**Kick-off: single-channel dispensing tool, 20 to 300 µL**

We sell benchtop liquid handling robots to laboratories from our catalogue. Customers who fill single wells or tubes need an exchangeable air-cushion pipetting tool that the robot fetches, uses and parks by itself. We expect 1,000 a year.

**Duty**
- Doses of 20 to 300 µL to ISO 8655, with 300 µL delivered within 1.5 s.
- The robot's turning blade is the only drive, for dosing and for tip release: 900 rpm and 50 N mm at most.
- Tips go on with 30 N and need 30 N to come off.
- The whole tool goes through 121 °C steam. Whatever pushes the tips off must come away by hand for cleaning.
- Under 250 g.

**Robot side** (heights from the cone's base)
- Cone of 30° included angle, Ø33 to Ø25 at 15.5 mm, then a Ø25 band to 25.5 mm.
- Two opposed locking lugs, square to the line of the posts, Ø25 over and 15 mm wide, with undersides at 32 mm rising 4° anticlockwise from above. Draw-in is 150 N.
- A 3 mm slot for the blade, its mouth at 44 mm.
- A home mark 6.4 mm off the axis, toward one post, which reaches 46.5 mm when the dosing drive is fully up.

**Parking and identity**
- The tool hangs on two Ø12 posts, 102 mm apart, whose pegs suit 4 mm holes. The parking plane is 5 mm below the cone's base.
- Six spring pins at 2.54 mm pitch press on the tool's edge, 8.6 mm from the axis. Through them the robot reads type, serial number and calibration, at 5 V and under 5 mA.

**Work side**
- Our 300 µL tip has a 4° socket, Ø5.3 to Ø4.7 over 8.5 mm.
- The tool's mouth lies 85 to 110 mm below the parking plane.
- Tips stand at 9 mm pitch with collars up to 7.5 mm wide. For 30 mm above a tip's rim, the tool must clear the neighbours.
- Square to the line of the posts, nothing stands more than 25 mm from the axis.

Processes and suppliers are open.

# The design

### One turning blade, two jobs

The blade must draw, dispense, blow out and push off the tip. A screw turns its rotation into one long stroke, and the last part of that stroke can work the ejector. A separate ejector drive is ruled out, since the robot offers nothing else that moves.

The stroke is 0.3 mm of back-off from the upper stop, 16.5 mm of metering, 2 mm of blow-out and 6 mm of ejection: 24.8 mm in all.

### Plunger diameter and screw lead

A Ø5 plunger displaces 19.63 µL per millimetre, so 16.5 mm gives 324 µL. That covers 300 µL and leaves 24 µL for the reverse stroke and a remainder.

- **Ø4:** 300 µL needs 23.9 mm. At 900 rpm and 1 mm lead that takes 1.6 s, which is too slow.
- **Ø8:** 20 µL is only 0.4 mm of travel, so a position error of 0.02 mm costs 5% of the dose. At Ø5 it costs 2%.

The thread is Tr5 x 1. At 15 mm/s, 300 µL takes 15.3 / 15 = 1.0 s. The thread locks itself, so the plunger stays put when the robot lets go.

### Thrust, torque and one small bearing

Ejection is the worst case. The tip takes 30 N, the piston spring 12.2 N, the ejector spring 4.2 N and the seal 1.6 N, together 48 N. Guide friction brings it to about 56 N greased and 67 N dry.

- Greased, friction 0.15: 56 N x 2.25 mm x 0.23 = 29 N mm.
- Dry guides, friction 0.2: 67 x 2.25 x 0.28 = 42 N mm, against 50 available.
- A 2 mm lead would need 67 x 2.25 x 0.36 = 54 N mm in the dry case, so 1 mm stays.

Every working load pushes the spindle upward. One shielded 694 ball bearing takes them, bonded into a turned carrier whose lip takes the thrust on the outer ring. I allow a quarter of its 276 N static rating, which is 69 N. That covers the greased 56 N; the dry 67 N is too close to call on estimated friction.

The hardened driver carries the 3 mm slot. A cone-point set screw bears on the upper flank of a dimple in the spindle's peg, which pulls shoulder and driver tight on the inner ring. A flat-ended screw would hold by friction alone.

The nut is phosphor bronze on polished stainless steel. Two wings in grooves of the shank keep it from turning. A pin in one wing rises through the carrier as the home mark.

### Taking out the backlash

A spring round the plunger always pushes the nut up, so the same thread flanks stay in contact in both directions. It gives 6.1 N at the upper stop, where it is weakest: 0.245 N/mm x (68 - 42.9) mm.

The spring needs length, so the spindle's end dips into a cup in the top of the plunger instead of stopping above it. The plunger's head floats 0.1 mm a side under the nut, held by a snap-on PPSU retainer, so the seal's guide alone centres it.

### A seal that slides and still closes

A bare O-ring on the plunger would tend to stick after standing, and that shows in small doses. I put a PTFE collar on the plunger and an O-ring 6 x 1 round the collar. The Ø7.7 seat squeezes the cord by 15%.

Only a land 1.2 mm long touches the plunger. I estimate a grip of 16 N, so the drag is 0.1 x 16 = 1.6 N, about a quarter of the spring's smallest force.

### No joint in the air path

Seal seat, cylinder, channel and tip cone are all cut in one 316 steel tube, 71 mm long. A screwed-on cone would add a joint that can leak below the seal. Two beads, Ø4.7 and Ø5.29, lie 8.5 mm apart on the 4° taper and seal in the tip.

The tube's grooved head is moulded into a PPS-GF40 housing. Pilot and M15 x 1 thread are then cut true to the tube, so moulding errors don't tilt the cone.

### A frame in three pieces

Cone, wings and lower mount could be one piece. That would start as a block of about 112 x 33 x 57 mm, or 1.7 kg of steel, for some 170 g of frame. Instead:

- the shank is turned from bar, with its cone ground;
- the wing plate, 112 x 20 x 5 mm over all, is milled from flat bar;
- the flange is turned as a disc and milled to 14 mm.

Spigots centre them and one dowel aligns them. All three are 303 stainless, which machines well and bears steam. At 1,000 a year this suits bar work. One Ø13.5 bore in the shank centres the bearing carrier and guides both nut and ejector.

### Reaching the tip from inside the frame

The nut's head lands on a PPSU slider after blow-out. The slider's arm leaves through a slot in the cone, and a Ø3 rod 18 mm off the axis pushes the sleeve round the tip tube.

Two opposed rods would balance the load but cut a second 8.2 mm slot through the locating cone. I keep one rod and guide the slider over 24 mm. The moment is 30 N x 18 mm = 540 N mm, or 22.5 N at each end of the guide.

The sleeve's foot passes the upper bead after 4.5 mm, and the robot uses 5.7 mm. The sleeve is moulded in PP: it is long, thin and has an ear on one side, which is poor work for a lathe. A finger in the ear clicks into a waist on the rod, and I expect it to let go at 5 to 10 N.

### Identity without a cable

An FR4 board on the wing's edge is to carry six gold pads outside and a serial memory inside, in a pocket of the plate. Board and pocket are drawn; pads and memory aren't in the model yet. No cable or hose leaves the tool.

### Assembly and service

1. Fit bearing, driver and set screw to the spindle, and bond the bearing into its carrier.
2. Press the pin into the nut, add plunger and retainer, and run the nut onto the spindle.
3. Lower this drive into the shank and screw the carrier down.
4. Add the slider with its rod, then the plate with its board, then the flange.
5. Put seal, guide and snap ring into the tube. Slip both springs over the plunger and screw the housing on at its 17 mm hexagon, to 1 N m.
6. Push on the sleeve.

For a new seal, pull off the sleeve, unscrew the housing and pick out the snap ring. The drive stays closed.

### Check against the brief

- **20 to 300 µL:** met, 324 µL of metering stroke. **ISO 8655:** to be tested by weighing.
- **300 µL in 1.5 s:** met, 1.0 s at full speed, or 1.2 s with the blow-out.
- **50 N mm:** met by calculation, 29 greased and 42 dry.
- **30 N on and off:** met. Pressing a tip on loads the tube's groove in the plastic with 30 / 36 mm² = 0.8 MPa, and PPS-GF40 bears over 100. Pushing it off takes 42 of the 50 N mm, even dry, but the bearing's dry load is still to be measured.
- **Draw-in of 150 N:** met, 150 N / 100 mm² = 1.5 MPa in the neck, and 303 yields at some 200.
- **Robot, parking and tip sizes:** met. Cone Ø33 to Ø25, lugs 15 mm wide at 32 mm, slot at 44 mm, home mark at 46.5 mm, park holes 102 mm apart, contact face 8.6 mm from the axis.
- **Memory supply:** to be tested, once the memory is chosen.
- **Mouth 85 to 110 mm below parking:** met, 98 mm.
- **Neighbouring tips:** met. The slim sleeve is 34 mm long and at most Ø9.35. With 0.4 mm of lean it reaches 5.1 mm from the axis, and 5.25 is free.
- **25 mm from the axis:** met, 22.5 at the sleeve's ear.
- **Under 250 g:** met, about 220 g by adding up the pieces.
- **121 °C steam:** materials chosen for it; repeated cycles to be tested.
- **Sleeve off by hand:** met by design, pull-off force to be tested.

Weak spots, of which the first two stay open:

- With dry guides the bearing carries 67 N of its 69 N limit, and a tight seal adds about 1 N more, so grease matters. The dry thrust must be measured before release; above 69 N the tool needs a stronger bearing.
- A stall on a stop could load it with up to an estimated 127 N. That is under half its static rating but over my limit, so the robot must turn back 0.3 mm early. You have yet to confirm that it can; if not, the bearing needs a static rating of 4 x 127 = 508 N.
- The single rod makes the slider depend on its long guide.
- The nut's grooves leave only 0.8 mm of wall in the shank's neck.
- The collar's bore needs tight control: 0.02 mm too small raises the drag to an estimated 2.7 N.

design.py (build123d, millimetres) builds the pieces and their assembly, and ends with product, the parts list, where each made piece names the folder of its shop programs. Its other words: bodies: what moves as one, the first standing still; joins: how the copies of a body hold; joints: a tree, each at 0 in the pose drawn; flexible: thin and springy; stops: copies that meet at the end of a range; couples: gears, screws, belts and cables; followers: pushed along until they touch; springs: their two ends; cables: drawn only; order: each copy with the way it comes from, and how far; show: about six seconds of the product at work; stands: false if it is held, hung or bolted down; mounted: what a wall, door or bench holds; part_of: the larger machine; yearly: how many are made in a year; spec: the ratings, loads, sizes and flows of such a product; drives: what moves each axis; tools: tool points with their payload. Part 1 of 2:

FILE: design.py
"""Single-channel dispensing tool, 20 to 300 microlitres, for a benchtop liquid handling robot."""
from math import asin, degrees, radians, tan

from build123d import *


# Heights run along the tool's axis from the top of the wing plate. X runs along the wings to the contacts, Y to the ejector rod.
LEAD_IN = 0.3  # on bores, spigots and shaft ends
EDGE = 0.3  # on edges that a hand meets
MOUTH = 0.2  # on small holes
PILOT_PLAY = 0.03  # off the diameter of a spigot

# The ejector rod's stud has two saw-tooth barbs, which hold in plastic after steaming, and seats on the floor of a reamed hole
STUD_L, STUD_NOSE, STUD_TIGHT, REAM_STOCK = 4.3, 1, 0.025, 0.1
BARB_TIGHT, BARB_DEPTH, BARB_LAND, BARB_ROOT, BARB_RAMP = 0.1, 0.15, 0.15, 0.4, 0.5

# Stroke: 1 mm a turn on a 5 mm plunger is 19.63 microlitres a turn, 324 over the metering stroke
LEAD = 1
METERING, BLOW_OUT, EJECT = 16.5, 2, 6  # the sleeve's foot passes the cone's upper bead after 4.5
OVERTRAVEL = 0.3  # the robot turns back this far before the upper stop, and before the ejector's
ZERO_VOLUME = OVERTRAVEL + METERING  # below the upper stop
STROKE = ZERO_VOLUME + BLOW_OUT + EJECT
LOWERED = 8  # the nut stands this far below its upper stop

# Shank: the robot carrier's cone and bayonet
CONE_D, CONE_H, CONE_ANGLE = 33, 15.5, 15
BAND_D, BAND_TOP, BAND_EDGE = 25, 25.5, 0.5
NECK_D, SHANK_H = 18, 37
LUG_W, LUG_UNDER, LUG_SLOPE, LUG_R, LUG_EDGE = 15, 32, 4, 2.5, 0.8
LUG_LOWEST = LUG_UNDER - LUG_W / 2 * tan(radians(LUG_SLOPE)) - 0.1
SPIGOT_D, SPIGOT_H = 18, 1.5
BORE_D = 13.5  # one bore centres the carrier and guides nut and slider
GROOVE_SPAN, GROOVE_W, GROOVE_R = 16.3, 4, 1
SLOT_W, SLOT_H = 8.2, 5.7
KNEE_WAY, KNEE_WAY_R = 12.5, 2  # pocket for the slider's knee; its roof is the ejector's upper stop
LIGHT_D, LIGHT_DEPTH, LIGHT_AT = 4, 8, [(10.5, 4.4), (10.5, -4.4), (-10.5, 4.4)]  # lightening holes above the wings

# Wing plate
SPAN, WING_W, PLATE_T, HUB_D = 112, 14, 5, 20
HUB_R = 1.5  # blend between hub and wing
SPIGOT_SEAT = SPIGOT_H + 0.2
PARK_X, PARK_D, PARK_SLOT = 51, 4, 5.5  # for the pegs of the robot's parking posts
PARK_LEAD = 0.8  # lead-in on the underside, where the pegs enter
INNER_HOLE_X, INNER_HOLE_D = 45, 3  # a second, smaller hole in each wing
PLATE_SCREW_X = 12.5
FLANGE_SCREW_X, FLANGE_SCREW_MOUTH = 18.5, 5  # the screws' ends show in countersinks beside the cone
DOWEL_D, DOWEL_L, DOWEL_AT = 2, 10, (-10.2, -4.6)
DOWEL_SLIP, DOWEL_DRILL, DOWEL_DEPTH = 2.02, 1.9, 3
POCKET_L, POCKET_W, POCKET_DEPTH = 26, 3.6, 4  # room for the memory and its tracks

# Screws: thread, pitch, clearance hole, head, length
M1_6, M1_6_PITCH, M1_6_CLEAR, M1_6_HEAD, M1_6_L = 1.6, 0.35, 1.8, 3.6, 4  # M1.6 to ISO 7046 and 7047: the head's cone, continued to a sharp edge
M1_6_RIM, M1_6_DOME = 3, 0.4  # the head's own diameter, and the crown of ISO 7047
M2, M2_PITCH = 2, 0.4
M25, M25_PITCH, M25_CLEAR, M25_HEAD, M25_L = 2.5, 0.45, 2.7, 5.6, 8
M3, M3_PITCH, M3_CLEAR, M3_HEAD, M3_L = 3, 0.5, 3.4, 6.72, 8
SINK = 0.05  # the M1.6 heads' rims lie this far under the face
PLATE_SINK = 0.3  # a countersink of 6.2, so that the largest ISO 10642 head, 5.88, stays clear of the flange
M1_6_TAP, M25_TAP = 3.2, 4.1  # depth of the blind threads
RUN_OUT = 0.7  # drilled hole beyond a tap or reamer
SET_SCREW_L, POINT_D = 3, 0.5  # ISO 4027: a 90 degree cone point with a flat tip
TORX_D, TORX_CORE, TORX_DEPTH = 1.48, 1.08, 0.6  # hexalobular socket T5 of the board screws

# Contact board
BOARD_L, BOARD_W, BOARD_T, BOARD_X = 36.5, 5, 1.6, 35.25
BOARD_HOLES = 30.5
PADS, PAD_PITCH, PAD_X = 6, 2.54, 30.4  # hard gold; they stop short of one edge for their vias

# Flange
FLANGE_D, FLANGE_T, FLANGE_RIM, FLANGE_FLAT_D = 45, 5, 3.8, 24
PILOT_H = 1  # its top is the ejector's lower stop
NOSE_D, NOSE_PITCH, NOSE_L = 15, 1, 10  # M15 x 1 for the cylinder housing
LAND_D, LAND_L = 15.2, 2.5  # centres the housing
RELIEF_D, RELIEF_W, FLAT_OVERCUT = 13.7, 1.5, 0.2
WELL_D = 11.9  # guides the slider's skirt and the ejector spring
FLANGE_SCREW_SEAT = 3.85

# Bearing carrier and bearing 694. Pushing off a tip loads it with 56 N, or 67 N with dry guides; its limit is 69 N, a quarter of its static rating
CARRIER_D, CARRIER_HUB, CARRIER_W, CARRIER_T, CARRIER_R = 22, 14, 9, 1.5, 2
CARRIER_SCREW_Y = 8.5
LIP_T, LIP_D, RECESS_D = 0.3, 9.6, 8.4  # the lip bears on the outer ring only
NOTCH_W = 2.2
BEARING_BORE, BEARING_D, BEARING_W = 4, 11, 4
INNER_RING_D, SHIELD_BORE, SHIELD_SINK = 6.2, 6.5, 0.2
BEARING_SEAT, JOURNAL_D = BEARING_D + 0.02, BEARING_BORE - 0.01  # both rings slide on, so the balls keep their play
BUSH_L = BEARING_W  # the outer ring lies flush, so the nut at its upper stop can't draw it out
BEARING_Z = SHANK_H - BUSH_L

SPINDLE_D, SPINDLE_ROOT, SPINDLE_L, FLANK_ANGLE = 5, 3.7, 31, 30
SHOULDER_D, SHOULDER_L, THREAD_START = 5.2, 0.8, 3.6
JOURNAL_L, PEG_D, PEG_TOP = BEARING_W - 0.2, 3, 7.3  # the driver bears on the inner ring, not on the journal
DRIVER_D, DRIVER_H, DRIVER_R = 8, 7, 1.8
DRIVER_NOSE, DRIVER_BORE = 0.4, 3.02
BLADE_W, BLADE_DEPTH, BEVEL_H, BEVEL_ANGLE = 3, 3.6, 1.7, 30  # slot for the blade of the robot's motor
SET_SCREW_Z = 2.1  # its key passes over the carrier
# The set screw's cone bears on the upper flank of a dimple in the peg. It draws the spindle's shoulder and the driver tight on the inner ring,
# and holds by its form against the drive's torque and the 127 N with which a stall on the upper stop pulls the spindle down
DIMPLE_D, DIMPLE_DROP = 1.9, 0.15  # 90 degrees, and this far below the screw's axis
DIMPLE_Z = BEARING_W + SET_SCREW_Z - DIMPLE_DROP
POINT_AT = (PEG_D - DIMPLE_D + POINT_D) / 2 + DIMPLE_DROP  # the screw's tip, from the axis

# Winged nut and position pin
NUT_TOP = BEARING_Z  # at its upper stop
NUT_D, NUT_L, TAIL_D = BORE_D - 0.08, 22.5, 7.75
NUT_SPAN, NUT_WING_W = 16, 3.9
ROOT_X, ROOT_R = 4.6, 2.1  # reliefs beside the wings
NUT_RECESS_D, NUT_RECESS = 6.6, 1  # clears the spindle's shoulder and the inner ring
NUT_THREAD, NUT_CLEAR = 11, 5.4  # two diameters engage until the tip breaks free, and one at the stop
BEAD_D, BEAD_L, BEAD_RAMP = 8.15, 3.8, 0.3  # the retainer snaps over this bead
PIN_D, PIN_L, PIN_X, PIN_R = 1.5, 13.5, -6.4, 0.6
PIN_HOLE, PIN_STUD = 1.45, 3.5  # the pin's knurled end seats on the hole's floor

# Piston, retainer, guide and seal
PISTON_D, PISTON_L, PISTON_HEAD_D, PISTON_HEAD_T = 5, 50, 7.75, 0.8
CUP_D, CUP_L, CUP_BORE, CUP_DEPTH = 6.7, 9.8, 5.5, 9  # the spindle's end dips into this cup, which leaves room for a long spring
PISTON_BORE, PISTON_HOLLOW = 3.6, 42  # a thin shell warms the air cushion less
PISTON_FLOAT = 0.1  # of the head, a side; it moves the plunger's end by as much
RETAINER_D, RETAINER_H, RETAINER_FLOOR, RETAINER_PLAY = 9.2, 6, 0.8, 0.05
SLITS, SLIT_W, SLIT_DEPTH = 6, 1.5, 4.5  # they make springy fingers of the retainer's lip
GUIDE_D, GUIDE_H, GUIDE_FLOOR, GUIDE_BORE, BOSS_D = 9.95, 9, 1.4, 5.05, 7  # its boss is the piston spring's mandrel
# Only a short land of the collar's lip touches the plunger. With the O-ring it grips by 14 to 16 N and drags 1.6 N at a friction of 0.1;
# with the bore 0.02 small it drags 2.7 N, and 0.02 large the O-ring still closes it
COLLAR_D, COLLAR_BORE, COLLAR_L, COLLAR_BRIM_D, COLLAR_BRIM_T, COLLAR_R = 6, 4.99, 2.2, 9.7, 0.6, 0.4
COLLAR_MOUTH, COLLAR_CONE = 5.4, 1  # a cone leads the plunger in and keeps the stiff brim off it
CORD, SQUEEZE = 1, 0.15  # O-ring 6 x 1
# A wire ring to DIN 7993 B10 shuts guide and seal in; the chamfer on the guide's rim hoops it in its groove
SNAP_WIRE, SNAP_GAP, SNAP_GROOVE_R, SNAP_ABOVE = 0.8, 3, 0.5, 0.3  # the wire's middle lies above the rim, with 0.06 of play
# Wound right-handed; 6.1 N at full volume, about four times the seal's drag, to 12.2 N; 400 to 800 MPa. The slider's bore and the guide's boss hold it straight
PISTON_SPRING = dict(wire=0.7, outer=8.6, active_coils=17.5, free_length=68)

# Tip tube: seal seat, cylinder and cone are one piece of steel, so the air cushion has no joint
TIP_END, TUBE_L = -103, 71
HEAD_D, HEAD_L, HEAD_R = 12.5, 7, 1  # knurled, and moulded into the housing
KEY_D, KEY_AT, KEY_W = 10.5, 4.7, 1.5  # a groove keys the head in the plastic both ways
CHAMBER_D, CHAMBER_H, SEAT_D, SEAT_H = 10, 4, COLLAR_D + 2 * (CORD - SQUEEZE), 1.7  # for the guide and the O-ring
SNAP_AT = TUBE_L - CHAMBER_H + COLLAR_BRIM_T + GUIDE_FLOOR + SNAP_ABOVE
TUBE_D, CYLINDER_D, CYLINDER_L = 7, 5.6, 33
CHANNEL_D, CHANNEL_L, MOUTH_D = 4, 54, 1.5
STEM_D, STEM_TOP, STEM_END = 6, 36.5, 17
TIP_ANGLE, LOWER_BEAD_D, LOWER_BEAD, UPPER_BEAD = 4, 4.7, 1.5, 10
UPPER_BEAD_D = LOWER_BEAD_D + 2 * (UPPER_BEAD - LOWER_BEAD) * tan(radians(TIP_ANGLE / 2))
SEAT_CONE = (4.2, 4.7, 4.95, 5.35)  # above the lower bead, below the upper one, above it, inside the sleeve

# Cylinder housing; heights from its foot
HOUSING_TOP = -PLATE_T - FLANGE_T
HOUSING_Z = TIP_END + TUBE_L - HEAD_L
HOUSING_L = HOUSING_TOP - HOUSING_Z
HOUSING_D, HOUSING_END_D, HOUSING_DRAFT = 20, 16.3, 0.6
HEX_AF, HEX_FROM, HEX_TO = 17, 10.5, 15.5  # for a spanner
HOUSING_PILOT, HOUSING_THREAD, HOUSING_CORE = 3, 11.6, 13.3  # depths from its rim

# Ejector. The rod stands off the axis, so the slider is guided over 24 mm: its ring in the shank, its skirt in the flange's closed bore
SLIDER_T, ARM_W, ARM_REACH, ARM_R = 5.5, 8, 21, 1
RING_D, RING_HOLE, RING_R, SLIDER_H = BORE_D - 0.1, RETAINER_D + 0.2, 2.5, 10
SKIRT_D, SKIRT_L = WELL_D - 0.1, 14
RING_FOOT = EJECT - PLATE_T + PILOT_H  # lands on the flange's pilot
UNDERCUT_D, KNEE_D = 20.2, 23  # the arm's root is raised, to clear the flange
NUT_HEAD = NUT_TOP - ZERO_VOLUME - BLOW_OUT - SLIDER_H  # the nut's head lands on the ring after blow-out
ROD_HOLE, ROD_Y = 2.95, 18
ROD_D = ROD_HOLE + STUD_TIGHT
WAIST_D, WAIST_FOOT, WAIST_L, WAIST_ANGLE, ROD_LEAD = 2.3, 3, 0.9, 45, 0.8  # the sleeve's finger clicks into the rod's waist
# Wound left-handed, so that it can't catch in the piston spring; 2.5 to 4.2 N
EJECTOR_SPRING = dict(wire=0.7, outer=11.5, active_coils=6, free_length=27)

# Ejector sleeve: diameters at the top and the foot of each step, and the depths between which it runs
SLEEVE_TOP, SLEEVE_L, WALL = -10.3, 78.2, 1
SLEEVE_STEPS = [(23.2, 22.7, 0, 19.6), (20.1, 19.85, 20.9, 30.2), (12.7, 11.3, 30.7, 42.8), (9.35, 8.6, 44.1, SLEEVE_L)]
SLEEVE_ROUNDS = [(2.4, 0.5), (2.8, 0.5), (2.4, 0.5)]  # outer and inner corner of each shoulder
SEAM_AT, SEAM_STEP, FOOT_R = 27.4, 0.1, 0.5  # the mould's seam above the second shoulder, and the foot's round edge
SLIM_WALL, FOOT_BORE, FOOT_LIP = 0.8, 6, 1  # a lip in the foot meets the whole rim of the tip
EAR_D, EAR_H, EAR_BRIM_D, EAR_BRIM_T, EAR_DRAFT = 7, 10, 9, 1.3, 1
EAR_HOLE, EAR_DEPTH = 3.1, 8.7
CORING_Y, CORING_W, CORING_L = 14.4, 5.2, 5.4  # it opens the socket's inner side, but leaves two lips round the rod
# A finger stands in the coring and bends 0.3 at some 15 N/mm: the sleeve pulls off with 5 to 10 N
FINGER_W, FINGER_ROOT, FINGER_TIP, FINGER_TOP = 2.8, 2, 1.2, 1.2
NIB_W, NIB_H, NIB_L = 1.4, 1, 0.5  # a window under the nib lets the mould form it
ROD_L = EAR_DEPTH - SLEEVE_TOP

UP, DOWN = (Align.CENTER, Align.CENTER, Align.MIN), (Align.CENTER, Align.CENTER, Align.MAX)
FLIP = Rot(180, 0, 0)


def section(corners):
    """Half section of a round piece through (radius, height) corners; a third number rounds that corner."""
    with BuildSketch() as half:
        with BuildLine():
            Polyline(*[corner[:2] for corner in corners], close=True)
        make_face()
        for r, z, *radius in corners:
            if radius:
                fillet(half.vertices().sort_by_distance((r, z, 0))[0], radius[0])
    return Plane.XZ * half.sketch


def solid_section(outline):
    """The outline, closed along the axis."""
    return section([(0, outline[0][1]), *outline, (0, outline[-1][1])])


def blind_hole(d, depth, drill):
    """A tapped or reamed hole down from z = 0, with the drilled end beyond it."""
    with BuildPart() as hole:
        Cylinder(d / 2, depth, align=DOWN)
        Cylinder(drill / 2, depth + RUN_OUT, align=DOWN)
        Cone(d / 2, d / 2 + MOUTH, MOUTH, align=DOWN)
    return hole.part


def stud_outline(hole):
    """A barbed stud on z = 0 for a hole of this diameter, from its end down."""
    crest, corners = (hole + BARB_TIGHT) / 2, [((hole + BARB_TIGHT) / 2 - LEAD_IN, STUD_L)]
    for barb in range(2):
        top = STUD_L - STUD_NOSE - barb * (BARB_LAND + BARB_ROOT + BARB_RAMP)
        corners += [(crest, top), (crest, top - BARB_LAND), (crest - BARB_DEPTH, top - BARB_LAND), (crest - BARB_DEPTH, top - BARB_LAND - BARB_ROOT)]
    return [*corners, ((hole + STUD_TIGHT) / 2, corners[-1][1] - BARB_RAMP), ((hole + STUD_TIGHT) / 2, 0)]


def stud_hole(d):
    return blind_hole(d, STUD_L - RUN_OUT, d - REAM_STOCK)


def near(vertices, *points):
    return [vertices.sort_by_distance((x, y, 0))[0] for x, y in points]


def keyhole(diameter, width, reach, blend):
    """A circle with an arm toward +Y."""
    with BuildSketch() as plan:
        Circle(diameter / 2)
        Rectangle(width, reach, align=(Align.CENTER, Align.MIN))
        fillet(near(plan.vertices(), (width / 2, diameter / 2), (-width / 2, diameter / 2)), blend)
    return plan.sketch


def slider_way():
    return keyhole(BORE_D, SLOT_W, ARM_REACH, RING_R)


def knee_way():
    with BuildSketch() as plan:
        add(keyhole(BORE_D, SLOT_W, KNEE_WAY, RING_R))
        fillet(plan.vertices().group_by(Axis.Y)[-1], KNEE_WAY_R)
    return plan.sketch


def shank_outline():
    cone_foot = CONE_H - (CONE_D - BAND_D) / 2 / tan(radians(CONE_ANGLE))
    spigot = (SPIGOT_D - PILOT_PLAY) / 2
    return [(spigot - LEAD_IN, -SPIGOT_H), (spigot, LEAD_IN - SPIGOT_H), (spigot, 0), (CONE_D / 2 - 0.2, 0), (CONE_D / 2, 0.2), (CONE_D / 2, cone_foot),
            (BAND_D / 2, CONE_H), (BAND_D / 2, BAND_TOP - BAND_EDGE), (BAND_D / 2 - BAND_EDGE, BAND_TOP), (NECK_D / 2, BAND_TOP), (NECK_D / 2, LUG_LOWEST)]


def lug_plan():
    with BuildSketch() as plan:
        Circle(BAND_D / 2)
        Rectangle(LUG_W, BAND_D + 2, mode=Mode.INTERSECT)
        Circle(NECK_D / 2)
        fillet([v for v in plan.vertices() if abs(abs(v.X) - LUG_W / 2) < 0.01], LUG_R)
    return plan.sketch


def lug_lead_in():
    """The turned chamfer on the lugs' rim, which finds the carrier's bore."""
    return [(BAND_D / 2 - LUG_EDGE, SHANK_H), (BAND_D / 2, SHANK_H - LUG_EDGE)]


def lug_relief(side):
    """What is cut from under one lug, so that it draws the cone home as the bayonet turns."""
    with BuildPart() as relief:
        with Locations(Location((0, side * BAND_D / 2, LUG_UNDER), (0, side * LUG_SLOPE, 0))):
            Box(BAND_D, BAND_D - 2, 2, align=DOWN)
        Cylinder(NECK_D / 2 + 0.03, SHANK_H, align=UP, mode=Mode.SUBTRACT)
    return relief.part


def make_shank():
    with BuildPart() as head:
        extrude(Pos(0, 0, LUG_LOWEST) * lug_plan(), SHANK_H - LUG_LOWEST)
        chamfer(head.edges().group_by(Axis.Z)[-1], EDGE)
        revolve(section([*lug_lead_in(), (BAND_D / 2 + 1, SHANK_H)]), Axis.Z, mode=Mode.SUBTRACT)
        add([lug_relief(side) for side in (1, -1)], mode=Mode.SUBTRACT)
    with BuildPart() as shank:
        revolve(solid_section(shank_outline()), Axis.Z)
        add(head.part)
        Hole(BORE_D / 2)
        with Locations((0, 0, SHANK_H), -Plane.XY.offset(-SPIGOT_H)):
            CounterSinkHole(BORE_D / 2, BORE_D / 2 + LEAD_IN, 1, 90)
        extrude(Pos(0, 0, SLOT_H) * slider_way(), -SLOT_H - SPIGOT_H, mode=Mode.SUBTRACT)
        extrude(knee_way(), SLIDER_H, mode=Mode.SUBTRACT)
        with BuildSketch(Plane.XY.offset(-SPIGOT_H)):
            RectangleRounded(GROOVE_SPAN, GROOVE_W, GROOVE_R)
        extrude(amount=SHANK_H + SPIGOT_H, mode=Mode.SUBTRACT)
        with Locations((0, CARRIER_SCREW_Y, SHANK_H), (0, -CARRIER_SCREW_Y, SHANK_H)):
            add(blind_hole(M1_6, M1_6_TAP, M1_6 - M1_6_PITCH), mode=Mode.SUBTRACT)
        with Locations((PLATE_SCREW_X, 0), (-PLATE_SCREW_X, 0)):
            add(FLIP * blind_hole(M25, M25_TAP, M25 - M25_PITCH), mode=Mode.SUBTRACT)
        with Locations(DOWEL_AT):
            add(FLIP * blind_hole(DOWEL_SLIP, DOWEL_DEPTH, DOWEL_DRILL), mode=Mode.SUBTRACT)
        with Locations(*LIGHT_AT):
            Cylinder(LIGHT_D / 2, LIGHT_DEPTH, align=UP, mode=Mode.SUBTRACT)
    return shank.part


def plate_plan():
    with BuildSketch() as plan:
        Rectangle(SPAN, WING_W)
        Circle(HUB_D / 2)
        fillet([v for v in plan.vertices() if abs(abs(v.Y) - WING_W / 2) < 0.01 and abs(v.X) < HUB_D], HUB_R)
        fillet([v for v in plan.vertices() if abs(v.X) > PARK_X], 0.5)
    return plan.sketch


def park_plan():
    with BuildSketch() as plan:
        with Locations((-PARK_X, 0)):
            Circle(PARK_D / 2)
        with Locations((PARK_X, 0)):
            SlotOverall(PARK_SLOT, PARK_D)
    return plan.sketch


def make_wing_plate():
    contact_face = Plane((BOARD_X, -WING_W / 2, -PLATE_T / 2), (1, 0, 0), (0, -1, 0))
    with BuildPart() as plate:
        extrude(plate_plan(), -PLATE_T)
        chamfer(plate.edges().group_by(Axis.Z)[0] + plate.edges().group_by(Axis.Z)[-1], EDGE)
        extrude(slider_way(), -PLATE_T, mode=Mode.SUBTRACT)
        Cylinder(SPIGOT_D / 2, SPIGOT_SEAT, align=DOWN, mode=Mode.SUBTRACT)
        Cone(SPIGOT_D / 2, SPIGOT_D / 2 + LEAD_IN, LEAD_IN, align=DOWN, mode=Mode.SUBTRACT)
        with Locations((0, 0, -SPIGOT_SEAT)):
            Cone(BORE_D / 2, BORE_D / 2 + LEAD_IN, LEAD_IN, align=DOWN, mode=Mode.SUBTRACT)
        extrude(park_plan(), -PLATE_T, mode=Mode.SUBTRACT)
        park_edges = plate.edges().filter_by(lambda e: abs(abs(e.center().X) - PARK_X) < PARK_SLOT / 2 + 0.1 and abs(e.center().Y) < PARK_D)
        chamfer(park_edges.group_by(Axis.Z)[0], PARK_LEAD)
        chamfer(park_edges.group_by(Axis.Z)[-1], EDGE)
        with GridLocations(2 * INNER_HOLE_X, 0, 2, 1):
            CounterSinkHole(INNER_HOLE_D / 2, INNER_HOLE_D / 2 + EDGE, counter_sink_angle=90)
        with Locations((FLANGE_SCREW_X, 0), (-FLANGE_SCREW_X, 0)):
            CounterSinkHole(M3 / 2, FLANGE_SCREW_MOUTH / 2, counter_sink_angle=90)
        with Locations(DOWEL_AT):
            Hole(DOWEL_D / 2)
        with Locations(-Plane.XY.offset(-PLATE_T)):
            with GridLocations(2 * PLATE_SCREW_X, 0, 2, 1):
                CounterSinkHole(M25_CLEAR / 2, M25_HEAD / 2 + PLATE_SINK, counter_sink_angle=90)
        with BuildSketch(contact_face):
            SlotOverall(POCKET_L, POCKET_W)
        extrude(amount=-POCKET_DEPTH, mode=Mode.SUBTRACT)
        with Locations(contact_face):
            with GridLocations(BOARD_HOLES, 0, 2, 1):
                add(blind_hole(M1_6, M1_6_TAP, M1_6 - M1_6_PITCH), mode=Mode.SUBTRACT)
    return plate.part


def make_contact_board():
    with BuildPart() as board:
        Box(BOARD_L, BOARD_W, BOARD_T, align=UP)
        with Locations((BOARD_HOLES / 2, 0, BOARD_T), (-BOARD_HOLES / 2, 0, BOARD_T)):
            CounterSinkHole(M1_6_CLEAR / 2, M1_6_HEAD / 2 + SINK, counter_sink_angle=90)
    return board.part


def flange_outline():
    pilot, land, relief, end = (BORE_D - PILOT_PLAY) / 2, (LAND_D - PILOT_PLAY) / 2, -FLANGE_T - LAND_L, -FLANGE_T - NOSE_L
    return [(pilot - MOUTH, PILOT_H), (pilot, PILOT_H - MOUTH), (pilot, 0), (FLANGE_D / 2, 0), (FLANGE_D / 2, -FLANGE_RIM), (FLANGE_FLAT_D / 2, -FLANGE_T),
            (land, -FLANGE_T), (land, relief), (RELIEF_D / 2, relief), (RELIEF_D / 2, relief - RELIEF_W), (NOSE_D / 2, relief - RELIEF_W),
            (NOSE_D / 2, end + 0.7), (NOSE_D / 2 - 0.7, end)]


def flange_bore():
    return [(WELL_D / 2 + MOUTH, PILOT_H), (WELL_D / 2, PILOT_H - MOUTH), (WELL_D / 2, MOUTH - FLANGE_T - NOSE_L), (WELL_D / 2 + MOUTH, -FLANGE_T - NOSE_L)]


def make_flange():
    with BuildPart() as flange:
        revolve(section(flange_outline() + flange_bore()[::-1]), Axis.Z)
        with Locations((0, (WING_W + FLANGE_D) / 2), (0, -(WING_W + FLANGE_D) / 2)):
            Box(FLANGE_D, FLANGE_D, FLANGE_T + FLAT_OVERCUT, align=DOWN, mode=Mode.SUBTRACT)
        with Locations(-Plane.XY.offset(-FLANGE_T)):
            with GridLocations(2 * FLANGE_SCREW_X, 0, 2, 1):
                CounterSinkHole(M3_CLEAR / 2, M3_HEAD / 2 + FLANGE_T - FLANGE_SCREW_SEAT, counter_sink_angle=90)
        with Locations(DOWEL_AT):
            add(blind_hole(DOWEL_SLIP, DOWEL_DEPTH, DOWEL_DRILL), mode=Mode.SUBTRACT)
    return flange.part


def carrier_outline():
    bush = (BORE_D - PILOT_PLAY) / 2
    return [(bush - LEAD_IN, -BUSH_L), (bush, LEAD_IN - BUSH_L), (bush, 0), (CARRIER_D / 2, 0), (CARRIER_D / 2, CARRIER_T - EDGE), (CARRIER_D / 2 - EDGE, CARRIER_T)]


def carrier_bore():
    return [(BEARING_SEAT / 2 + LEAD_IN, -BUSH_L), (BEARING_SEAT / 2, LEAD_IN - BUSH_L), (BEARING_SEAT / 2, 0), (LIP_D / 2, 0), (LIP_D / 2, LIP_T),
            (RECESS_D / 2, LIP_T), (RECESS_D / 2, CARRIER_T)]


def carrier_plan():
    with BuildSketch() as plan:
        Rectangle(CARRIER_W, CARRIER_D + 2)
        Circle(CARRIER_HUB / 2)
        fillet([v for v in plan.vertices() if abs(abs(v.X) - CARRIER_W / 2) < 0.01 and abs(v.Y) < CARRIER_D / 2], CARRIER_R)
    return plan.sketch


def make_bearing_carrier():
    with BuildPart() as carrier:
        revolve(solid_section(carrier_outline()), Axis.Z)
        extrude(carrier_plan(), BUSH_L + 1, both=True, mode=Mode.INTERSECT)
        revolve(solid_section(carrier_bore()), Axis.Z, mode=Mode.SUBTRACT)
        with BuildSketch():
            SlotCenterPoint((PIN_X - 1, 0), (PIN_X, 0), NOTCH_W)  # lets the position pin through
        extrude(amount=CARRIER_T, mode=Mode.SUBTRACT)
        Box(CARRIER_HUB, NOTCH_W, BUSH_L, align=(Align.MAX, Align.CENTER, Align.MAX), mode=Mode.SUBTRACT)  # and past the bearing
        with Locations((0, CARRIER_SCREW_Y, CARRIER_T), (0, -CARRIER_SCREW_Y, CARRIER_T)):
            CounterSinkHole(M1_6_CLEAR / 2, M1_6_HEAD / 2 + SINK, counter_sink_angle=90)
    return carrier.part


def spindle_outline():
    root, crest = SPINDLE_ROOT / 2, SPINDLE_D / 2
    return [(PEG_D / 2 - LEAD_IN, PEG_TOP), (PEG_D / 2, PEG_TOP - LEAD_IN), (PEG_D / 2, JOURNAL_L), (JOURNAL_D / 2 - LEAD_IN, JOURNAL_L),
            (JOURNAL_D / 2, JOURNAL_L - LEAD_IN), (JOURNAL_D / 2, 0), (SHOULDER_D / 2, 0), (SHOULDER_D / 2, -SHOULDER_L), (root, -SHOULDER_L),
            (root, -THREAD_START), (crest, -THREAD_START), (crest, crest - root - SPINDLE_L), (root, -SPINDLE_L)]


def make_spindle():
    with BuildPart() as spindle:
        revolve(solid_section(spindle_outline()), Axis.Z)
        with Locations(Plane.YZ.offset(-PEG_D / 2) * Pos(0, DIMPLE_Z)):  # dimple for the set screw
            Cone(DIMPLE_D / 2, 0, DIMPLE_D / 2, align=UP, mode=Mode.SUBTRACT)
    return spindle.part


def driver_outline():
    return [(SHOULDER_D / 2, 0), (SHOULDER_D / 2, DRIVER_NOSE), (DRIVER_D / 2 - 0.2, DRIVER_NOSE), (DRIVER_D / 2, DRIVER_NOSE + 0.2), (DRIVER_D / 2, DRIVER_H, DRIVER_R)]


def make_driver():
    floor, mouth = DRIVER_H - BLADE_DEPTH, BLADE_W / 2 + BEVEL_H * tan(radians(BEVEL_ANGLE))
    flank = [(BLADE_W / 2, floor), (BLADE_W / 2, DRIVER_H - BEVEL_H), (mouth, DRIVER_H)]
    with BuildPart() as driver:
        revolve(solid_section(driver_outline()), Axis.Z)
        Hole(DRIVER_BORE / 2)
        with BuildSketch(Plane.XZ):
            Polygon(*flank, *[(-x, z) for x, z in flank[::-1]], align=None)
        extrude(amount=DRIVER_D, both=True, mode=Mode.SUBTRACT)
        with BuildSketch(Plane.YZ):
            with Locations((0, SET_SCREW_Z)):
                Circle(M2 / 2)
        extrude(amount=-DRIVER_D, mode=Mode.SUBTRACT)
    return driver.part


def nut_plan():
    with BuildSketch() as plan:
        Circle(NUT_D / 2)
        with GridLocations(2 * (ROOT_X + ROOT_R), NUT_WING_W + 2 * ROOT_R, 2, 2):
            SlotCenterToCenter(2 * ROOT_R, 2 * ROOT_R, mode=Mode.SUBTRACT)
        RectangleRounded(NUT_SPAN, NUT_WING_W, GROOVE_R)
    return plan.sketch


def nut_outline():
    """As turned, before the wings are cut; they find their grooves by the slope on their lower corners."""
    bead = [(BEAD_D / 2 - LEAD_IN, 0), (BEAD_D / 2, 0.7), (BEAD_D / 2, BEAD_L), (TAIL_D / 2, BEAD_L + BEAD_RAMP)]
    return [*[(r, z - NUT_L) for r, z in bead], (TAIL_D / 2, -NUT_HEAD), (NUT_SPAN / 2 - 0.4, -NUT_HEAD), (NUT_SPAN / 2 + 0.4, 0.8 - NUT_HEAD), (NUT_SPAN / 2 + 0.4, 0)]


def nut_bore():
    return [(NUT_CLEAR / 2, -NUT_L), (NUT_CLEAR / 2, -NUT_THREAD), (SPINDLE_D / 2, -NUT_THREAD), (SPINDLE_D / 2, -NUT_RECESS - MOUTH),
            (SPINDLE_D / 2 + MOUTH, -NUT_RECESS), (NUT_RECESS_D / 2, -NUT_RECESS), (NUT_RECESS_D / 2, 0)]


def make_winged_nut():
    with BuildPart() as nut:
        revolve(solid_section(nut_outline()), Axis.Z)
        extrude(nut_plan(), NUT_L + 1, both=True, mode=Mode.INTERSECT)
        revolve(solid_section(nut_bore()), Axis.Z, mode=Mode.SUBTRACT)
        with Locations((PIN_X, 0)):
            CounterSinkHole(PIN_HOLE / 2, PIN_HOLE / 2 + MOUTH, PIN_STUD, 90)
    return nut.part


def pin_outline():
    return [(PIN_D / 2, -PIN_L, PIN_R), (PIN_D / 2, PIN_STUD - LEAD_IN), (PIN_D / 2 - MOUTH, PIN_STUD)]


def make_position_pin():
    with BuildPart() as pin:
        revolve(solid_section(pin_outline()), Axis.Z)
    return pin.part


def piston_outline():
    nose = 0.8  # a 20 degree lead-in that spares the seal
    return [(PISTON_D / 2 - nose * tan(radians(20)), -PISTON_L), (PISTON_D / 2, nose - PISTON_L), (PISTON_D / 2, -CUP_L), (CUP_D / 2 - LEAD_IN, -CUP_L),
            (CUP_D / 2, LEAD_IN - CUP_L), (CUP_D / 2, -PISTON_HEAD_T), (PISTON_HEAD_D / 2, -PISTON_HEAD_T), (PISTON_HEAD_D / 2, 0)]


def make_piston():
    with BuildPart() as piston:
        revolve(solid_section(piston_outline()), Axis.Z)
        CounterBoreHole(PISTON_BORE / 2, CUP_BORE / 2, CUP_DEPTH, PISTON_HOLLOW)
    return piston.part


def retainer_outline():
    """A cap whose floor, at z = 0, holds the piston's head against the nut's tail."""
    return [(RETAINER_D / 2, RETAINER_H), (RETAINER_D / 2, MOUTH - RETAINER_FLOOR), (RETAINER_D / 2 - MOUTH, -RETAINER_FLOOR)]


def retainer_bore():
    lip, groove, bead = (TAIL_D + RETAINER_PLAY) / 2, (BEAD_D + RETAINER_PLAY) / 2, PISTON_HEAD_T + BEAD_L
    return [(lip + MOUTH, RETAINER_H), (lip, RETAINER_H - 0.5), (lip, bead + BEAD_RAMP), (groove, bead), (groove, 0),
            (CUP_D / 2 + PISTON_FLOAT, 0), (CUP_D / 2 + PISTON_FLOAT, -RETAINER_FLOOR)]


def make_piston_retainer():
    with BuildPart() as retainer:
        revolve(section(retainer_outline() + retainer_bore()[::-1]), Axis.Z)
        with BuildSketch(Plane.XY.offset(RETAINER_H)):
            with PolarLocations(RETAINER_D / 2, SLITS):
                Rectangle(RETAINER_D / 2, SLIT_W)
        extrude(amount=-SLIT_DEPTH, mode=Mode.SUBTRACT)
    return retainer.part


def guide_outline():
    return [(BOSS_D / 2 - LEAD_IN, GUIDE_H), (BOSS_D / 2, GUIDE_H - LEAD_IN), (BOSS_D / 2, GUIDE_FLOOR), (GUIDE_D / 2 - LEAD_IN, GUIDE_FLOOR),
            (GUIDE_D / 2, GUIDE_FLOOR - LEAD_IN), (GUIDE_D / 2, LEAD_IN), (GUIDE_D / 2 - LEAD_IN, 0)]


def guide_bore():
    return [(GUIDE_BORE / 2 + LEAD_IN, GUIDE_H), (GUIDE_BORE / 2, GUIDE_H - LEAD_IN), (GUIDE_BORE / 2, 0)]


def make_guide_sleeve():
    with BuildPart() as guide:
        revolve(section(guide_outline() + guide_bore()[::-1]), Axis.Z)
    return guide.part


def collar_outline():
    return [(COLLAR_D / 2 - 0.05, -COLLAR_L), (COLLAR_D / 2, MOUTH - COLLAR_L), (COLLAR_D / 2, -COLLAR_BRIM_T, COLLAR_R), (COLLAR_BRIM_D / 2, -COLLAR_BRIM_T), (COLLAR_BRIM_D / 2, 0)]


def collar_bore():
    return [(COLLAR_BORE / 2, -COLLAR_L), (COLLAR_BORE / 2, -COLLAR_CONE), (COLLAR_MOUTH / 2, 0)]


def make_seal_collar():
    with BuildPart() as collar:
        revolve(section(collar_outline() + collar_bore()[::-1]), Axis.Z)
    return collar.part


def cone_outline():
    low, middle, high, top = SEAT_CONE
    return [(LOWER_BEAD_D / 2 - 0.8, 0), (LOWER_BEAD_D / 2 - 0.25, 0.4, 0.6), (LOWER_BEAD_D / 2, LOWER_BEAD, 1.2), (low / 2, LOWER_BEAD + 1, 0.6),
            (middle / 2, UPPER_BEAD - 1, 0.6), (UPPER_BEAD_D / 2, UPPER_BEAD, 0.9), (high / 2, UPPER_BEAD + 0.9, 0.6), (top / 2, STEM_END - 1), (STEM_D / 2, STEM_END)]


def tube_outline():
    key = TUBE_L - KEY_AT
    return [*cone_outline(), (STEM_D / 2, STEM_TOP), (TUBE_D / 2, STEM_TOP + 1), (TUBE_D / 2, TUBE_L - HEAD_L, HEAD_R), (HEAD_D / 2, TUBE_L - HEAD_L),
            (HEAD_D / 2, key - KEY_W), (KEY_D / 2, key - KEY_W), (KEY_D / 2, key), (HEAD_D / 2, key), (HEAD_D / 2, TUBE_L)]


def seat_outline():
    """The guide's bore and the O-ring's seat, from the tube's top down."""
    ledge, floor = TUBE_L - CHAMBER_H, TUBE_L - CHAMBER_H - SEAT_H
    return [(CHAMBER_D / 2 + MOUTH, TUBE_L), (CHAMBER_D / 2, TUBE_L - LEAD_IN), (CHAMBER_D / 2, ledge), (SEAT_D / 2 + 0.25, ledge), (SEAT_D / 2, ledge - 0.45),
            (SEAT_D / 2, floor, 0.3), (CYLINDER_D / 2, floor)]


def tube_bore():
    point = tan(radians(20)) / 2  # of the drills
    floor, end = TUBE_L - CYLINDER_L, TUBE_L - CHANNEL_L
    return [(MOUTH_D / 2, 0), (MOUTH_D / 2, end - (CHANNEL_D - MOUTH_D) * point), (CHANNEL_D / 2, end),
            (CHANNEL_D / 2, floor - (CYLINDER_D - CHANNEL_D) * point), (CYLINDER_D / 2, floor), *seat_outline()[::-1]]


def make_tip_tube():
    with BuildPart() as tube:
        revolve(section(tube_outline() + tube_bore()[::-1]), Axis.Z)
        with Locations((0, 0, SNAP_AT)):  # groove for the snap ring
            Torus((CHAMBER_D + SNAP_WIRE) / 2 - SNAP_GROOVE_R, SNAP_GROOVE_R, mode=Mode.SUBTRACT)
    return tube.part


def housing_body(stock=0):
    """The outside as moulded, with stock on the rim: a round band, a hexagon and a round foot."""
    draft = tan(radians(HOUSING_DRAFT))
    with BuildPart() as body:
        revolve(solid_section([(HOUSING_END_D / 2, 0, 0.8), (HOUSING_END_D / 2 + HEX_TO * draft, HEX_TO), (HOUSING_D / 2 - (HOUSING_L - HEX_TO) * draft, HEX_TO),
                               (HOUSING_D / 2 + stock * draft, HOUSING_L + stock)]), Axis.Z)
        with BuildSketch(Plane.XY.offset(HEX_TO)):
            RegularPolygon(HEX_AF / 2, 6, major_radius=False)
        extrude(amount=HEX_FROM - HEX_TO, taper=HOUSING_DRAFT)
    return body.part


def housing_bore():
    """Pilot, thread, its core and the ejector spring's well, down to the tube's top."""
    core, well = (NOSE_D - NOSE_PITCH) / 2, HOUSING_L - HEAD_L
    depths = [(LAND_D / 2 + LEAD_IN, 0), (LAND_D / 2, LEAD_IN), (LAND_D / 2, HOUSING_PILOT), (NOSE_D / 2, HOUSING_PILOT + (LAND_D - NOSE_D) / 2), (NOSE_D / 2, HOUSING_THREAD),
              (core, HOUSING_THREAD), (core, HOUSING_CORE), (WELL_D / 2 + 0.1, HOUSING_CORE + 1), (WELL_D / 2, well)]
    return [(r, HOUSING_L - depth) for r, depth in depths]


def make_cylinder_housing():
    with BuildPart() as housing:
        add(housing_body())
        revolve(solid_section(housing_bore()), Axis.Z, mode=Mode.SUBTRACT)
        revolve(Pos(0, 0, TIP_END - HOUSING_Z) * solid_section(tube_outline()), Axis.Z, mode=Mode.SUBTRACT)
    return housing.part


def slider_plan():
    with BuildSketch() as plan:
        add(keyhole(RING_D, ARM_W, ARM_REACH, RING_R))
        fillet(plan.vertices().group_by(Axis.Y)[-1], ARM_R)
    return plan.sketch


def knee_plan():
    with BuildSketch() as plan:
        add(slider_plan())
        Circle(KNEE_D / 2, mode=Mode.INTERSECT)
    return plan.sketch


def make_ejector_slider():
    with BuildPart() as slider:
        extrude(slider_plan(), SLIDER_T)
        chamfer(slider.edges().group_by(Axis.Z)[0], EDGE)
        extrude(Pos(0, 0, SLIDER_T) * knee_plan(), SLIDER_H - SLIDER_T)
        Cylinder(UNDERCUT_D / 2, RING_FOOT, align=UP, mode=Mode.SUBTRACT)
        with Locations((0, 0, RING_FOOT)):
            Cylinder(SKIRT_D / 2, RING_FOOT + SKIRT_L, align=DOWN)
        Hole(RING_HOLE / 2)
        chamfer(slider.edges().group_by(Axis.Z)[0] + slider.edges().group_by(Axis.Z)[-1], MOUTH)
        with Locations((0, ROD_Y)):
            add(FLIP * stud_hole(ROD_HOLE), mode=Mode.SUBTRACT)
    return slider.part


def rod_outline():
    foot, ramp = SLEEVE_TOP - WAIST_FOOT, (ROD_D - WAIST_D) / 2 / tan(radians(WAIST_ANGLE))
    waist = [(ROD_D / 2, foot - ramp), (WAIST_D / 2, foot), (WAIST_D / 2, foot + WAIST_L), (ROD_D / 2, foot + WAIST_L + ramp)]
    return [(WAIST_D / 2, -ROD_L), (ROD_D / 2, ROD_LEAD - ROD_L), *waist, *stud_outline(ROD_HOLE)[::-1]]


def make_ejector_rod():
    with BuildPart() as rod:
        revolve(solid_section(rod_outline()), Axis.Z)
    return rod.part


def sleeve_steps(wall):
    """Two corners for each step, this far under the outside."""
    corners = []
    for step, (top_d, foot_d, top, foot) in enumerate(SLEEVE_STEPS):
        lift_top, lift_foot = [wall * (0.4, 1, 0.4)[k] if 0 <= k < len(SLEEVE_ROUNDS) else 0 for k in (step - 1, step)]  # keeps the shoulders' wall even
        corners.append((top_d / 2 - wall, lift_top - top, *([SLEEVE_ROUNDS[step - 1][1] + wall / 2] if step else [])))
        corners.append((foot_d / 2 - wall, lift_foot - foot, SLEEVE_ROUNDS[step][0] - wall if step < len(SLEEVE_ROUNDS) else FOOT_R))
    return corners


def sleeve_outline():
    corners = sleeve_steps(0)
    r, z, radius = corners[3]
    seam = [(r + 0.025, -SEAM_AT), (r + 0.025 - SEAM_STEP, -SEAM_AT), (r - SEAM_STEP, z, radius)]
    return [*corners[:3], *seam, *corners[4:]]


def sleeve_room():
    slim_top, (slim_foot, *_) = sleeve_steps(SLIM_WALL)[-2:]
    lip = FOOT_LIP - SLEEVE_L
    return [*sleeve_steps(WALL)[:-2], slim_top, (slim_foot, lip + 0.5), (FOOT_BORE / 2, lip), (FOOT_BORE / 2, -SLEEVE_L)]


def nib_profile():
    """(y, z) of the nib, which lies on the lower ramp of the rod's waist."""
    crest, ramp = ROD_Y - WAIST_D / 2, NIB_H / tan(radians(WAIST_ANGLE))
    return [(crest - NIB_H, -WAIST_FOOT - ramp), (crest, -WAIST_FOOT), (crest, NIB_L - WAIST_FOOT), (crest - NIB_H, NIB_L - WAIST_FOOT + ramp)]


def nib_window():
    """The room under the nib, open through the ear's floor."""
    (back, low), (crest, high), *_ = nib_profile()
    with BuildPart() as window:
        with BuildSketch(Plane.XY.offset(high)):
            with Locations((0, crest - NIB_H / 2)):
                Rectangle(NIB_W, NIB_H)
        extrude(amount=-EAR_H - high, taper=-EAR_DRAFT)
        split(bisect_by=Plane((0, crest, high), (1, 0, 0), (0, low - high, crest - back)), keep=Keep.BOTTOM)
    return window.part


def snap_finger():
    face, lean = ROD_Y - WAIST_D / 2 - NIB_H, (EAR_DEPTH - FINGER_TOP) * tan(radians(EAR_DRAFT))
    with BuildPart() as finger:
        with BuildSketch(Plane.XY.offset(-EAR_DEPTH)):
            with Locations((0, face + lean)):
                Rectangle(FINGER_W, FINGER_ROOT, align=(Align.CENTER, Align.MAX))
        with BuildSketch(Plane.XY.offset(-FINGER_TOP)):
            with Locations((0, face)):
                Rectangle(FINGER_W - 2 * lean, FINGER_TIP, align=(Align.CENTER, Align.MAX))
        loft()
        with BuildSketch(Plane.YZ):
            Polygon(*nib_profile(), align=None)
        extrude(amount=NIB_W / 2, both=True)
    return finger.part


def make_ejector_sleeve():
    rim = SLEEVE_STEPS[0][0] / 2 - 0.1
    lean = (rim - EAR_BRIM_D / 2) / ROD_Y  # sine of the slope of the brim's straight sides
    across = (1 - lean**2) ** 0.5
    with BuildPart() as sleeve:
        revolve(solid_section(sleeve_outline()), Axis.Z)
        with BuildSketch():
            with Locations((0, ROD_Y)):
                Circle(EAR_BRIM_D / 2)
            side = [(rim * across, rim * lean), (EAR_BRIM_D / 2 * across, ROD_Y + EAR_BRIM_D / 2 * lean)]
            Polygon(*side, *[(-x, y) for x, y in side[::-1]], align=None)
        extrude(amount=-EAR_BRIM_T)
        with BuildSketch():
            with Locations((0, ROD_Y / 2)):
                SlotCenterToCenter(ROD_Y, EAR_D + 0.2, rotation=90)
        extrude(amount=-EAR_H, taper=EAR_DRAFT)
        fillet(sleeve.faces().filter_by(Plane.XY).sort_by_distance((0, ROD_Y, -EAR_H))[0].edges().filter_by(lambda e: e.center().Y > rim + 0.3), 0.6)
        revolve(solid_section(sleeve_room()), Axis.Z, mode=Mode.SUBTRACT)
        with BuildSketch():
            with Locations((0, CORING_Y)):
                RectangleRounded(CORING_W, CORING_L, 0.8)
        extrude(amount=-EAR_DEPTH, taper=EAR_DRAFT, mode=Mode.SUBTRACT)
        socket = [(EAR_HOLE / 2 + 0.4, 0), (EAR_HOLE / 2, -0.6), (EAR_HOLE / 2, -EAR_DEPTH)]
        revolve(Pos(0, ROD_Y) * solid_section(socket), Axis((0, ROD_Y, 0), (0, 0, 1)), mode=Mode.SUBTRACT)
        add(snap_finger())
        add(nib_window(), mode=Mode.SUBTRACT)
    return sleeve.part


def coil(sizes, length):
    with BuildPart() as spring:
        Cylinder(sizes["outer"] / 2, length, align=UP)
        Hole(sizes["outer"] / 2 - sizes["wire"])
    return spring.part


NUT_Z = NUT_TOP - LOWERED
PISTON_Z = NUT_Z - NUT_L
RETAINER_Z = PISTON_Z - PISTON_HEAD_T
SEAT_Z = TIP_END + TUBE_L - CHAMBER_H
COLLAR_Z = SEAT_Z + COLLAR_BRIM_T
PISTON_SPRING_Z = COLLAR_Z + GUIDE_FLOOR
PISTON_SPRING_L = RETAINER_Z - RETAINER_FLOOR - PISTON_SPRING_Z
EJECTOR_SPRING_Z = TIP_END + TUBE_L
EJECTOR_SPRING_L = -SKIRT_L - EJECTOR_SPRING_Z


def make_piston_spring():
    return coil(PISTON_SPRING, PISTON_SPRING_L)


def make_ejector_spring():
    return coil(EJECTOR_SPRING, EJECTOR_SPRING_L)


def countersunk(d, head, length):
    return solid_section([(head / 2, 0), (d / 2, (d - head) / 2), (d / 2, d / 10 - length), (d * 0.4, -length)])


def socket_screw(d, head, length, key):
    with BuildPart() as screw:
        revolve(countersunk(d, head, length), Axis.Z)
        with BuildSketch():
            RegularPolygon(key / 2, 6, major_radius=False)
        extrude(amount=-0.44 * d, mode=Mode.SUBTRACT)
    return screw.part


def make_plate_screw():
    return socket_screw(M25, M25_HEAD, M25_L, 1.5)


def make_flange_screw():
    return socket_screw(M3, M3_HEAD, M3_L, 2)


def small_screw():
    with BuildPart() as screw:
        revolve(countersunk(M1_6, M1_6_HEAD, M1_6_L), Axis.Z)
        Cylinder(M1_6_RIM / 2, M1_6_L, align=DOWN, mode=Mode.INTERSECT)
    return screw.part


def make_board_screw():
    lobe = TORX_D / 6
    with BuildPart() as screw:
        add(small_screw())
        with BuildSketch():
            Circle(TORX_D / 2)
            with PolarLocations(TORX_CORE / 2 + lobe, 6):
                Circle(lobe, mode=Mode.SUBTRACT)
        extrude(amount=-TORX_DEPTH, mode=Mode.SUBTRACT)
    return screw.part


def make_carrier_screw():
    with BuildPart() as screw:
        add(small_screw())
        with BuildSketch(Plane.XZ):
            with BuildLine():
                RadiusArc((0, M1_6_DOME), (M1_6_RIM / 2, 0), (M1_6_RIM**2 / 4 + M1_6_DOME**2) / 2 / M1_6_DOME)
                Polyline((M1_6_RIM / 2, 0), (0, 0), (0, M1_6_DOME))
            make_face()
        revolve(axis=Axis.Z)
        for plane in (Plane.XZ, Plane.YZ):  # cross recess
            with BuildSketch(plane):
                with Locations((0, M1_6_DOME)):
                    Polygon((-0.8, 0), (-0.3, -0.9), (0.3, -0.9), (0.8, 0), align=None)
            extrude(amount=0.18, both=True, mode=Mode.SUBTRACT)
    return screw.part


def make_set_screw():
    with BuildPart() as screw:
        Cylinder(M2 / 2, SET_SCREW_L, align=DOWN)
        chamfer(screw.edges().sort_by(Axis.Z)[0], (M2 - POINT_D) / 2)
        with BuildSketch():
            RegularPolygon(0.45, 6, major_radius=False)
        extrude(amount=-1, mode=Mode.SUBTRACT)
    return screw.part

def make_dowel():
    with BuildPart() as dowel:
        Cylinder(DOWEL_D / 2, DOWEL_L, align=UP)
        chamfer(dowel.edges().filter_by(GeomType.CIRCLE), DOWEL_D / 10)
    return dowel.part


def make_bearing_outer_ring():
    with BuildPart() as ring:
        Cylinder(BEARING_D / 2, BEARING_W, align=UP)
        chamfer(ring.edges().filter_by(GeomType.CIRCLE), 0.15)
        Hole(SHIELD_BORE / 2)
        with Locations((0, 0, 0), (0, 0, BEARING_W - SHIELD_SINK)):
            Cylinder(LIP_D / 2, SHIELD_SINK, align=UP, mode=Mode.SUBTRACT)
    return ring.part


def make_bearing_inner_ring():
    with BuildPart() as ring:
        Cylinder(INNER_RING_D / 2, BEARING_W, align=UP)
        Hole(BEARING_BORE / 2)
    return ring.part


def make_o_ring():
    with BuildPart() as ring:
        Torus((COLLAR_D + CORD) / 2, CORD / 2)
    return ring.part


def make_snap_ring():
    gap = degrees(2 * asin(SNAP_GAP / CHAMBER_D))
    with BuildPart() as ring:
        Torus(CHAMBER_D / 2, SNAP_WIRE / 2, major_angle=360 - gap, rotation=(0, 0, gap / 2))
    return ring.part


TOOL = Plane((0, 0, CONE_D / 2), (0, 1, 0), (1, 0, 0)).location
BOARD_PLACE = TOOL * Pos(BOARD_X, -WING_W / 2, -PLATE_T / 2) * Rot(90, 0, 0)
DRIVER_Z = BEARING_Z + BEARING_W


def at(z, x=0, y=0):
    return TOOL * Pos(x, y, z)


def point(z, x=0, y=0):
    return [round(v, 3) for v in at(z, x, y).position]


if __name__ == "__main__":
    plate_screw, flange_screw, board_screw, carrier_screw = make_plate_screw(), make_flange_screw(), make_board_screw(), make_carrier_screw()
    assembly = Compound(children=[
        at(0) * make_shank(),  # Shank-1
        at(0) * make_wing_plate(),  # Wing plate-1
        at(-PLATE_T) * make_flange(),  # Flange-1
        at(-(PLATE_T + DOWEL_L) / 2, *DOWEL_AT) * make_dowel(),  # Dowel-1
        *[at(PLATE_SINK - PLATE_T, side * PLATE_SCREW_X) * FLIP * plate_screw for side in (1, -1)],  # Plate screw
        *[at(-PLATE_T - FLANGE_SCREW_SEAT, side * FLANGE_SCREW_X) * FLIP * flange_screw for side in (1, -1)],  # Flange screw
        BOARD_PLACE * make_contact_board(),  # Contact board-1
        *[BOARD_PLACE * Pos(side * BOARD_HOLES / 2, 0, BOARD_T - SINK) * board_screw for side in (1, -1)],  # Board screw
        at(SHANK_H) * make_bearing_carrier(),  # Bearing carrier-1
        *[at(SHANK_H + CARRIER_T - SINK, 0, side * CARRIER_SCREW_Y) * carrier_screw for side in (1, -1)],  # Carrier screw
        at(BEARING_Z) * make_bearing_outer_ring(),  # Bearing outer ring-1
        at(BEARING_Z) * make_bearing_inner_ring(),  # Bearing inner ring-1
        at(BEARING_Z) * make_spindle(),  # Spindle-1
        at(DRIVER_Z) * make_driver(),  # Driver-1
        at(DRIVER_Z + SET_SCREW_Z, -POINT_AT - SET_SCREW_L) * Rot(0, -90, 0) * make_set_screw(),  # Set screw-1
        at(NUT_Z) * make_winged_nut(),  # Winged nut-1
        at(NUT_Z, PIN_X) * FLIP * make_position_pin(),  # Position pin-1
        at(PISTON_Z) * make_piston(),  # Piston-1
        at(RETAINER_Z) * make_piston_retainer(),  # Piston retainer-1
        at(PISTON_SPRING_Z) * make_piston_spring(),  # Piston spring-1
        at(COLLAR_Z) * make_guide_sleeve(),  # Guide sleeve-1
        at(COLLAR_Z) * make_seal_collar(),  # Seal collar-1
        at(SEAT_Z - SEAT_H + CORD / 2 + 0.1) * make_o_ring(),  # O-ring-1
        at(TIP_END + SNAP_AT) * make_snap_ring(),  # Snap ring-1
        at(HOUSING_Z) * make_cylinder_housing(),  # Cylinder housing-1
        at(TIP_END) * make_tip_tube(),  # Tip tube-1
        at(0) * make_ejector_slider(),  # Ejector slider-1
        at(0, 0, ROD_Y) * make_ejector_rod(),  # Ejector rod-1
        at(EJECTOR_SPRING_Z) * make_ejector_spring(),  # Ejector spring-1
        at(SLEEVE_TOP) * make_ejector_sleeve(),  # Ejector sleeve-1
    ])

HEAD_WAY, TIP_WAY = [1, 0, 0], [-1, 0, 0]
TURN = 360 / LEAD  # degrees of the spindle for a millimetre of the piston


def made(name, material, finish, **more):
    return {name: {"folder": name.lower().replace(" ", "_"), "material": material, "finish": finish, **more}}


def thread(male, d, pitch, start, end):
    return {"male": male, "d": d, "pitch": pitch, "from": [0, 0, start], "to": [0, 0, end]}


def put(*copies, way=TIP_WAY, travel=60):
    return {"put": list(copies), "from": way, "travel": travel}


STEEL, CREAM = "stainless steel", "#e6dcc3 plastic"
BEARING = {"bought": "shielded stainless ball bearing 694-2Z, 4x11x4, C0 276 N, greased for 150 C", "material": "stainless steel 420", "finish": STEEL}
SMALL_SCREW = {"material": "stainless steel 304", "finish": STEEL, "grams": 0.08, "threads": [thread(True, M1_6, M1_6_PITCH, (M1_6 - M1_6_HEAD) / 2, -M1_6_L)]}

product = {
    "name": "Single-channel dispensing tool TS 300, 20 to 300 microlitres",
    "yearly": 1000,
    "part_of": "benchtop liquid handling robot",
    "stands": False,
    "mounted": ["Shank-1"],
    "pieces": {
        **made("Shank", "stainless steel 303", STEEL),
        **made("Wing plate", "stainless steel 303", STEEL),
        **made("Flange", "stainless steel 303", STEEL, threads=[thread(True, NOSE_D, NOSE_PITCH, -FLANGE_T - LAND_L - RELIEF_W, -FLANGE_T - NOSE_L)]),
        **made("Contact board", "FR4", "#d4d4d2 plastic"),
        **made("Bearing carrier", "stainless steel 303", STEEL),
        **made("Spindle", "stainless steel 303", "polished stainless steel", threads=[thread(True, SPINDLE_D, LEAD, -THREAD_START, -SPINDLE_L)]),
        **made("Driver", "stainless steel 420", STEEL),
        **made("Winged nut", "phosphor bronze", "bronze", threads=[thread(False, SPINDLE_D, LEAD, -NUT_RECESS, -NUT_THREAD)]),
        **made("Position pin", "stainless steel 303", STEEL),
        **made("Piston", "stainless steel 316", "polished stainless steel"),
        **made("Piston retainer", "PPSU", CREAM),
        **made("Piston spring", "stainless steel 304", STEEL),
        **made("Guide sleeve", "PPSU", CREAM),
        **made("Seal collar", "PTFE", "white plastic", flexible=True),
        **made("Cylinder housing", "PPS-GF40", "black plastic", threads=[thread(False, NOSE_D, NOSE_PITCH, HOUSING_L - HOUSING_PILOT, HOUSING_L - HOUSING_THREAD)]),
        **made("Tip tube", "stainless steel 316", "polished stainless steel"),
        **made("Ejector slider", "PPSU", CREAM),  # its guides are long enough to run dry
        **made("Ejector rod", "stainless steel 303", STEEL),
        **made("Ejector spring", "stainless steel 304", STEEL),
        **made("Ejector sleeve", "PP", "#dcdfdc plastic"),
        "Dowel": {"bought": "ISO2338 2x10", "finish": STEEL},
        "Plate screw": {"bought": "ISO10642 M2.5x8", "finish": STEEL},
        "Flange screw": {"bought": "ISO10642 M3x8", "finish": STEEL},
        "Board screw": {"bought": "DIN 965 TX countersunk screw M1.6x4, hexalobular socket T5, A2", **SMALL_SCREW},
        "Carrier screw": {"bought": "ISO 7047 raised countersunk cross-recess screw M1.6x4, A2", **SMALL_SCREW},
        "Set screw": {"bought": "ISO 4027 cone-point socket set screw M2x3, A2", "material": "stainless steel 304", "finish": STEEL, "grams": 0.05,
                      "threads": [thread(True, M2, M2_PITCH, 0, (M2 - POINT_D) / 2 - SET_SCREW_L)]},
        "Bearing outer ring": {**BEARING, "grams": 1.3},
        "Bearing inner ring": {**BEARING, "grams": 0.45},
        "O-ring": {"bought": "ORING 6x1", "material": "rubber EPDM", "finish": "black rubber"},
        "Snap ring": {"bought": "round wire snap ring DIN 7993 B10, in a bore 10, wire 0.8, stainless", "material": "stainless spring steel 301", "finish": STEEL,
                      "grams": 0.11, "flexible": True},
    },
    "bodies": {
        "frame": ["Shank-1"],
        "spindle": ["Spindle-1", "Driver-1", "Set screw-1", "Bearing inner ring-1"],
        "piston": ["Winged nut-1", "Position pin-1", "Piston-1", "Piston retainer-1"],  # the piston's head also floats 0.1 sideways
        "ejector": ["Ejector slider-1", "Ejector rod-1", "Ejector sleeve-1"],
    },
    "joins": [
        ["Dowel-1", "Wing plate-1", "press"],
        ["Bearing outer ring-1", "Bearing carrier-1", "glue"],  # retaining compound for 175 C; the thrust goes into the lip
        ["Position pin-1", "Winged nut-1", "press"],  # knurled
        ["Piston retainer-1", "Winged nut-1", "snap"],  # over a turned bead; in use the piston spring presses it home
        ["Cylinder housing-1", "Tip tube-1", "overmould"],
        ["Snap ring-1", "Tip tube-1", "snap"],
        ["Ejector rod-1", "Ejector slider-1", "press"],  # barbed
        ["Ejector sleeve-1", "Ejector rod-1", "snap"],  # a finger with ramps both ways: it pulls off by hand for cleaning
    ],
    # The motor, its encoder and the bayonet's locking ring are in the robot's carrier: the tool is sold with no drive.
    "drives": [],
